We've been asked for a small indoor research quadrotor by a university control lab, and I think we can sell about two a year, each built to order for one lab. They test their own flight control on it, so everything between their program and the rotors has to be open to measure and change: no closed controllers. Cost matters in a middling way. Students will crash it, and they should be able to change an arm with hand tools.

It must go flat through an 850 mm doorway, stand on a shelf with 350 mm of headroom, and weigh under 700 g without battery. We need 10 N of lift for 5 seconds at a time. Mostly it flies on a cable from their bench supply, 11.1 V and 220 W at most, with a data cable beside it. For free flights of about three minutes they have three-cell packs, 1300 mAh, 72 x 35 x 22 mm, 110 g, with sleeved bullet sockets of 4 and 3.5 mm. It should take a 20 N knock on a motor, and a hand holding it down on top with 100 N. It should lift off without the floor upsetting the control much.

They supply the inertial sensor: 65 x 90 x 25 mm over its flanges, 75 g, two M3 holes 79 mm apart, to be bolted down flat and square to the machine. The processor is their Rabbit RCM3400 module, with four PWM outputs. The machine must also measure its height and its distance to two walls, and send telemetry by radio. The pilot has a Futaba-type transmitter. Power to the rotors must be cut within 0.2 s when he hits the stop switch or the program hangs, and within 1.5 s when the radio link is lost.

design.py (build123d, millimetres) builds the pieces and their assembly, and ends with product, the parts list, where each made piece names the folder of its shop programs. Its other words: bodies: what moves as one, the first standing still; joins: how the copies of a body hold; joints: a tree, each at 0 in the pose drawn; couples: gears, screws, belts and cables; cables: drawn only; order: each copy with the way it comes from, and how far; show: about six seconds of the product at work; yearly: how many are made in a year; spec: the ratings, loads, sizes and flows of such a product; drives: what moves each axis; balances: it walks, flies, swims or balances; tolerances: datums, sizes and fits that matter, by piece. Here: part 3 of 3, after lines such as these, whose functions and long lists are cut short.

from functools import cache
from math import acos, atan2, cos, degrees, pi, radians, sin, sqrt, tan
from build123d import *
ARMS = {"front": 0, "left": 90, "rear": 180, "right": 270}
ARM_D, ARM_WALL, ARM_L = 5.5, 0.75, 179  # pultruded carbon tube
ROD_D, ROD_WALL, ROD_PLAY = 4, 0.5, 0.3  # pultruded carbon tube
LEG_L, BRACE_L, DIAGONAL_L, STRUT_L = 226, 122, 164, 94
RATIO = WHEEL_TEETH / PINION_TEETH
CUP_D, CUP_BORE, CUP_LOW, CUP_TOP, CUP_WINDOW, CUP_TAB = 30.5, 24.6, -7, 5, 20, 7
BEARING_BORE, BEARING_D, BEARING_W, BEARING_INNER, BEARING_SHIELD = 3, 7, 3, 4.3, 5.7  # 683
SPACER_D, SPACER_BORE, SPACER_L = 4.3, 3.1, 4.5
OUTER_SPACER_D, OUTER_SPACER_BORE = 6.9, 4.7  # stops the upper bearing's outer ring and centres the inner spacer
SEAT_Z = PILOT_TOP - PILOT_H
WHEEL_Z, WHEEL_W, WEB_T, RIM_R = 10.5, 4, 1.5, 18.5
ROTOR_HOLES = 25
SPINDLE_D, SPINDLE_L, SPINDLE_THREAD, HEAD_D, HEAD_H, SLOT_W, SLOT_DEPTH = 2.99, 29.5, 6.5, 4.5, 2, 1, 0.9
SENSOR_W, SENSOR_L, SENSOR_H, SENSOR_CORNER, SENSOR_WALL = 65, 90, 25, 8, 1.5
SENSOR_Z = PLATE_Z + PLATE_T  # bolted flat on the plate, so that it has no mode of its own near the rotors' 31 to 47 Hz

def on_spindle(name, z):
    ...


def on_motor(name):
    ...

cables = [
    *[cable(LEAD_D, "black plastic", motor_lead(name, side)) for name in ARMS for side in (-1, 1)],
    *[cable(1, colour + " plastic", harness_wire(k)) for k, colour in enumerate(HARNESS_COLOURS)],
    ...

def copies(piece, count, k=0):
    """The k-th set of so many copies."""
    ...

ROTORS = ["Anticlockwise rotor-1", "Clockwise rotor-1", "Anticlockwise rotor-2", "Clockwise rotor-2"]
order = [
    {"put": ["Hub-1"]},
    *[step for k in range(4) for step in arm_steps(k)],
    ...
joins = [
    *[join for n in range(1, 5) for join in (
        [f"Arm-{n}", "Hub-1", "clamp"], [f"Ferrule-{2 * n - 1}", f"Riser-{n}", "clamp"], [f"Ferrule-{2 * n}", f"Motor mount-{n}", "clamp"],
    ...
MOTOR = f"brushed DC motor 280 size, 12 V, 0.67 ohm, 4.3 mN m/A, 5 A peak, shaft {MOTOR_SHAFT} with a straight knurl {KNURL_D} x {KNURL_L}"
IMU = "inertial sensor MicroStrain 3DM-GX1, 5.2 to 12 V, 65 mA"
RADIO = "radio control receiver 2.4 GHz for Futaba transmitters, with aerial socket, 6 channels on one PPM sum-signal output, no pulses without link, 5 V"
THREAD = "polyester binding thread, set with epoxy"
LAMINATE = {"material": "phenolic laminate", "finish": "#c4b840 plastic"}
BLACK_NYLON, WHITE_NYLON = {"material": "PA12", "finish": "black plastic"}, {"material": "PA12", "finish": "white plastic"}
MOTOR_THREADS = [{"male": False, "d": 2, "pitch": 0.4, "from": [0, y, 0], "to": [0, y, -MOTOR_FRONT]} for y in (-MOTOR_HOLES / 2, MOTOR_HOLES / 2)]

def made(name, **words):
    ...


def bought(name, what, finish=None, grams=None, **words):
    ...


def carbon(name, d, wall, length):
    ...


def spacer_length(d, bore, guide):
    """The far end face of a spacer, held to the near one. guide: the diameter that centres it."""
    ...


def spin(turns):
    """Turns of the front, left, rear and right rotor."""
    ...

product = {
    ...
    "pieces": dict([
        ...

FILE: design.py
        made("Anticlockwise rotor", **WHITE_NYLON), made("Clockwise rotor", **WHITE_NYLON),
        made("Foot", material="foam", finish="black foam"),
        made("Pinion", material="brass C360", finish="brass"), made("Bearing spacer", material="brass C360", finish="brass"),
        made("Outer spacer", material="aluminium 6061-T6", finish="aluminium"),
        made("Gear wheel", material="acetal (POM)", finish="black plastic",
             threads=[{"male": False, "d": 3, "pitch": 0.5, "from": [x, 0, SEAT_Z - WHEEL_Z], "to": [x, 0, 0]} for x in (-ROTOR_HOLES / 2, ROTOR_HOLES / 2)]),
        made("Spindle", material="free-cutting steel 11SMnPb30", finish="blackened steel",
             threads=[{"male": True, "d": 3, "pitch": 0.5, "from": [0, 0, SPINDLE_THREAD - SPINDLE_L], "to": [0, 0, -SPINDLE_L]}]),
        made("Sensor plate", **LAMINATE), made("Upper strip", **LAMINATE), made("Lower strip", **LAMINATE),
        made("Strip spacer", material="PA6", finish="black plastic"), made("Board spacer", material="PA6", finish="#d8d4c4 plastic"),
        made("Power board", material="FR4", finish="#b8a840 plastic"), made("Interface board", material="FR4", finish="#2f9c6c plastic"),
        carbon("Arm", ARM_D, ARM_WALL, ARM_L),
        *[carbon(name, ROD_D, ROD_WALL, length) for name, length in (("Leg", LEG_L), ("Brace", BRACE_L), ("Diagonal", DIAGONAL_L), ("Strut", STRUT_L))],
        bought("Motor can", MOTOR, "zinc steel", 15, material="steel", threads=MOTOR_THREADS), bought("Motor magnet", MOTOR, "dark grey plastic", 5.5, material="ferrite"),
        bought("Motor cap", MOTOR, "grey plastic", 2.5), bought("Motor armature", MOTOR, "steel", 8.5, material="steel"), bought("Motor coil", MOTOR, "copper", 2, material="copper"),
        bought("Front marker", "PVC adhesive tape", "#c8447c plastic", 0.1, flexible=True), bought("Lead tape", "PVC adhesive tape, black", "black plastic", 0.04, flexible=True),
        bought("Bearing inner ring", "BEARING 683"), bought("Bearing outer ring", "BEARING 683"),
        *[bought(name, THREAD, "#6c6c72 plastic", 0.3, material="twine") for name in ("Diagonal binding", "Strut binding", "Middle binding")],
        *[bought(name, "hook-and-loop cable tie, 9 wide", "black fabric", 0.2, material="fabric") for name in ("Tether binding", "Battery plug binding")],
        bought("Pack band", "rubber band EPDM, 40 long, 3 x 1", "black rubber", 0.3, material="rubber EPDM"),
        bought("Lead sleeve", "heat-shrink sleeve 6, blue", "#4a72b8 plastic", 0.05, flexible=True), bought("Tether sleeve", "heat-shrink sleeve 6, adhesive-lined", "white plastic", 0.1),
        bought("Lead clip", "self-adhesive cable clip for 2.6", "white plastic", 0.1, material="PA6"),
        bought("Sensor base", IMU, "black plastic", 16), bought("Sensor cover", IMU, "black plastic", 27), bought("Sensor core", IMU, "green plastic", 25.8),
        bought("Sensor screw", IMU, "brass", 0.9), bought("Sensor socket", IMU, "chrome", 2.2),
        bought("Sensor plug", "keyed push-pull plug, 7 pins", "chrome", 3),
        bought("Processor module", "processor module Rabbit RCM3400, 3.3 V, 97 mA", "green plastic", 7),
        bought("Ranger controller", "microcontroller module BASIC Stamp 2SX, 5 V, 60 mA", "green plastic", 3),
        bought("Receiver", RADIO, "black plastic", 7), bought("Receiver button", RADIO, "#b8b088 plastic", 0.1),
        bought("Aerial", "self-adhesive strip dipole 2.4 GHz, on 300 of coaxial lead with a U.FL plug", "black plastic", 0.6),
        bought("Modem", "serial radio modem 2.4 GHz, 5 V, 50 mA", "#28406c plastic", 6), bought("Ranger", "ultrasonic ranger 40 kHz, trigger and echo, 5 V, 30 mA", "black plastic", 8.5),
        bought("Height ranger", "laser ranger Benewake TFmini-S, beam 2 degrees, 0.1 to 12 m, serial output, 5 V, 140 mA", "black plastic", 5),
        bought("Foam tape", "double-sided foam tape 1 mm", "black foam", 0.1, material="foam"),
        bought("Motor socket", "socket JST VH, 2 ways, 10 A", "white plastic", 0.6), bought("Motor plug", "plug JST VH, 2 ways, 10 A", "white plastic", 0.7),
        bought("Harness socket", "socket JST GH, 10 ways, 1 A", "#e8e0c8 plastic", 0.3), bought("Harness plug", "plug JST GH, 10 ways, 1 A", "white plastic", 0.2),
        bought("Signal socket", "socket JST GH, 4 ways, 1 A", "#e8e0c8 plastic", 0.2), bought("Signal plug", "plug JST GH, 4 ways, 1 A", "white plastic", 0.1),
        bought("Sensor lead socket", "socket JST GH, 5 ways, 1 A", "#e8e0c8 plastic", 0.2), bought("Sensor lead plug", "plug JST GH, 5 ways, 1 A", "white plastic", 0.1),
        bought("Serial socket", "socket JST GH, 6 ways, 1 A", "#e8e0c8 plastic", 0.2),
        bought("Programming socket", "keyed box header, 2 x 5 ways at 1.27, 1 A", "black plastic", 0.4),
        bought("Supply socket", "socket XT30PW-M, male, 30 A peak", "#d0a428 plastic", 1.2), bought("Supply plug", "plug XT30U-F, female, 30 A peak", "#d0a428 plastic", 1.2),
        bought("Battery plug", "plug XT30U-F in black, female, 30 A peak", "black plastic", 1.2),
        bought("Battery pin", "shrouded bullet plug 4 mm, male, 1 pole, 50 A", "#b8a878 plastic", 1.5),
        bought("Battery return pin", "shrouded bullet plug 3.5 mm, male, 1 pole, 40 A", "#b8a878 plastic", 1.2),
        bought("Fuse holder", "holder for a mini blade fuse, Keystone 3568, 20 A", "black plastic", 1.3), bought("Fuse", "mini blade fuse 20 A, 32 V", "#e8d070 plastic", 0.6),
        bought("Tether jack", "modular jack RJ12", "black plastic", 2.5), bought("Tether plug", "modular plug RJ12 with boot", "#f0cc28 plastic", 4),
        bought("Clamp screw", "ISO7045 M2x10", "blackened steel"), bought("Clamp nut", "ISO10511 M2", "blackened steel"),
        bought("Motor screw", "ISO7045 M2x4"), bought("Motor washer", "ISO7089 M2"),
        bought("Spindle washer", "ISO7089 M3"), bought("Spindle nut", "ISO10511 M3"),
        bought("Rotor screw", "ISO7045 M3x10", "white plastic", 0.14, material="PA6"), bought("Sensor stud", "ISO4017 M3x20", "white plastic", 0.22, material="PA6"),
        bought("Sensor nut", "ISO4032 M3", "white plastic", 0.05, material="PA6"), bought("Sensor washer", "NYLON M3", "white plastic"),
        bought("Leg screw", "ISO7045 M2x10", "grey plastic", 0.05, material="PA6"), bought("Leg nut", "ISO4032 M2", "grey plastic", 0.02, material="PA6"),
        bought("Plate screw", "countersunk tapping screw ISO 7050 ST2.2 x 9.5", "zinc steel", 0.22, material="steel",
               threads=[{"male": True, "d": 2.2, "pitch": -0.8, "from": [0, 0, -1.1], "to": [0, 0, -9.5]}]),
        *[bought(name, "TAPPING 2.2x9.5") for name in ("Power board screw", "Upper strip screw", "Board screw")],
        bought("Lower strip screw", "TAPPING 2.2x13"),
    ]),
    "tolerances": {"Bearing spacer": spacer_length(SPACER_D, SPACER_BORE, SPACER_BORE), "Outer spacer": spacer_length(OUTER_SPACER_D, BEARING_SHIELD, OUTER_SPACER_D)},
    "bodies": {"frame": ["Hub-1"],
               **{f"{name} rotor": [ROTORS[k], f"Gear wheel-{k + 1}", f"Outer spacer-{k + 1}", *copies("Rotor screw", 2, k), *copies("Bearing outer ring", 2, k)] for k, name in enumerate(ARMS)},
               **{f"{name} armature": [f"Motor armature-{k + 1}", f"Pinion-{k + 1}", *copies("Motor coil", 3, k)] for k, name in enumerate(ARMS)}},
    "joins": joins,
    "joints": [joint for k, name in enumerate(ARMS) for joint in (
        {"name": f"{name} rotor", "type": "hinge", "on": "frame", "moves": f"{name} rotor", "at": list(on_spindle(name, WHEEL_Z).position), "axis": [0, 0, (-1) ** k]},
        {"name": f"{name} motor", "type": "hinge", "on": "frame", "moves": f"{name} armature", "at": list(on_motor(name).position), "axis": [0, 0, (-1) ** k]})],

    "couples": [{"follows": f"{name} motor", "drive": f"{name} rotor", "ratio": -RATIO, "between": [f"Pinion-{k + 1}", f"Gear wheel-{k + 1}"]} for k, name in enumerate(ARMS)],
    # 4.3 mN m/A through 5.6 : 1 at 90%: 3 A lasting, and for seconds 5 A, just under the drivers' limit; 2800 rpm on the 10 V that reach the motor
    "drives": [{"joint": f"{name} rotor", "by": [f"Motor can-{k + 1}", f"Motor armature-{k + 1}"], "rated": 0.065, "peak": 0.108, "speed": 2800 * 6, "brake": False} for k, name in enumerate(ARMS)],
    "balances": True,
    "cables": cables,
    "order": order,
    "show": [{"move": spin((1, 1, 1, 1)), "seconds": 1, "steady": True}, {"move": spin((5, 5, 5, 5)), "seconds": 1.2, "steady": True},
             {"move": spin((7.5, 8, 8.5, 8)), "seconds": 1, "steady": True}, {"move": spin((10.5, 11.5, 11.5, 10.5)), "seconds": 1, "steady": True},
             {"move": spin((14, 14, 15, 13)), "seconds": 1, "steady": True}, {"move": spin((15, 15, 16, 14)), "seconds": 1, "steady": True}],
    "spec": {"grams": 540, "volts": 11.1, "watts": 220, "loads": [
        *[{"on": rotor, "newtons": 2.5, "way": [0, 0, 1], "at": list(on_spindle(name, SEAT_Z).position)} for rotor, name in zip(ROTORS, ARMS)],
        {"on": "Motor mount-1", "newtons": 20, "way": [0, 0, -1], "at": list(on_spindle("front", CUP_TOP).position)},  # a knock
        {"on": "Sensor cover-1", "newtons": 100, "way": [0, 0, -1], "at": [0, 0, SENSOR_Z + SENSOR_H]}]},  # a hand that holds it down
}
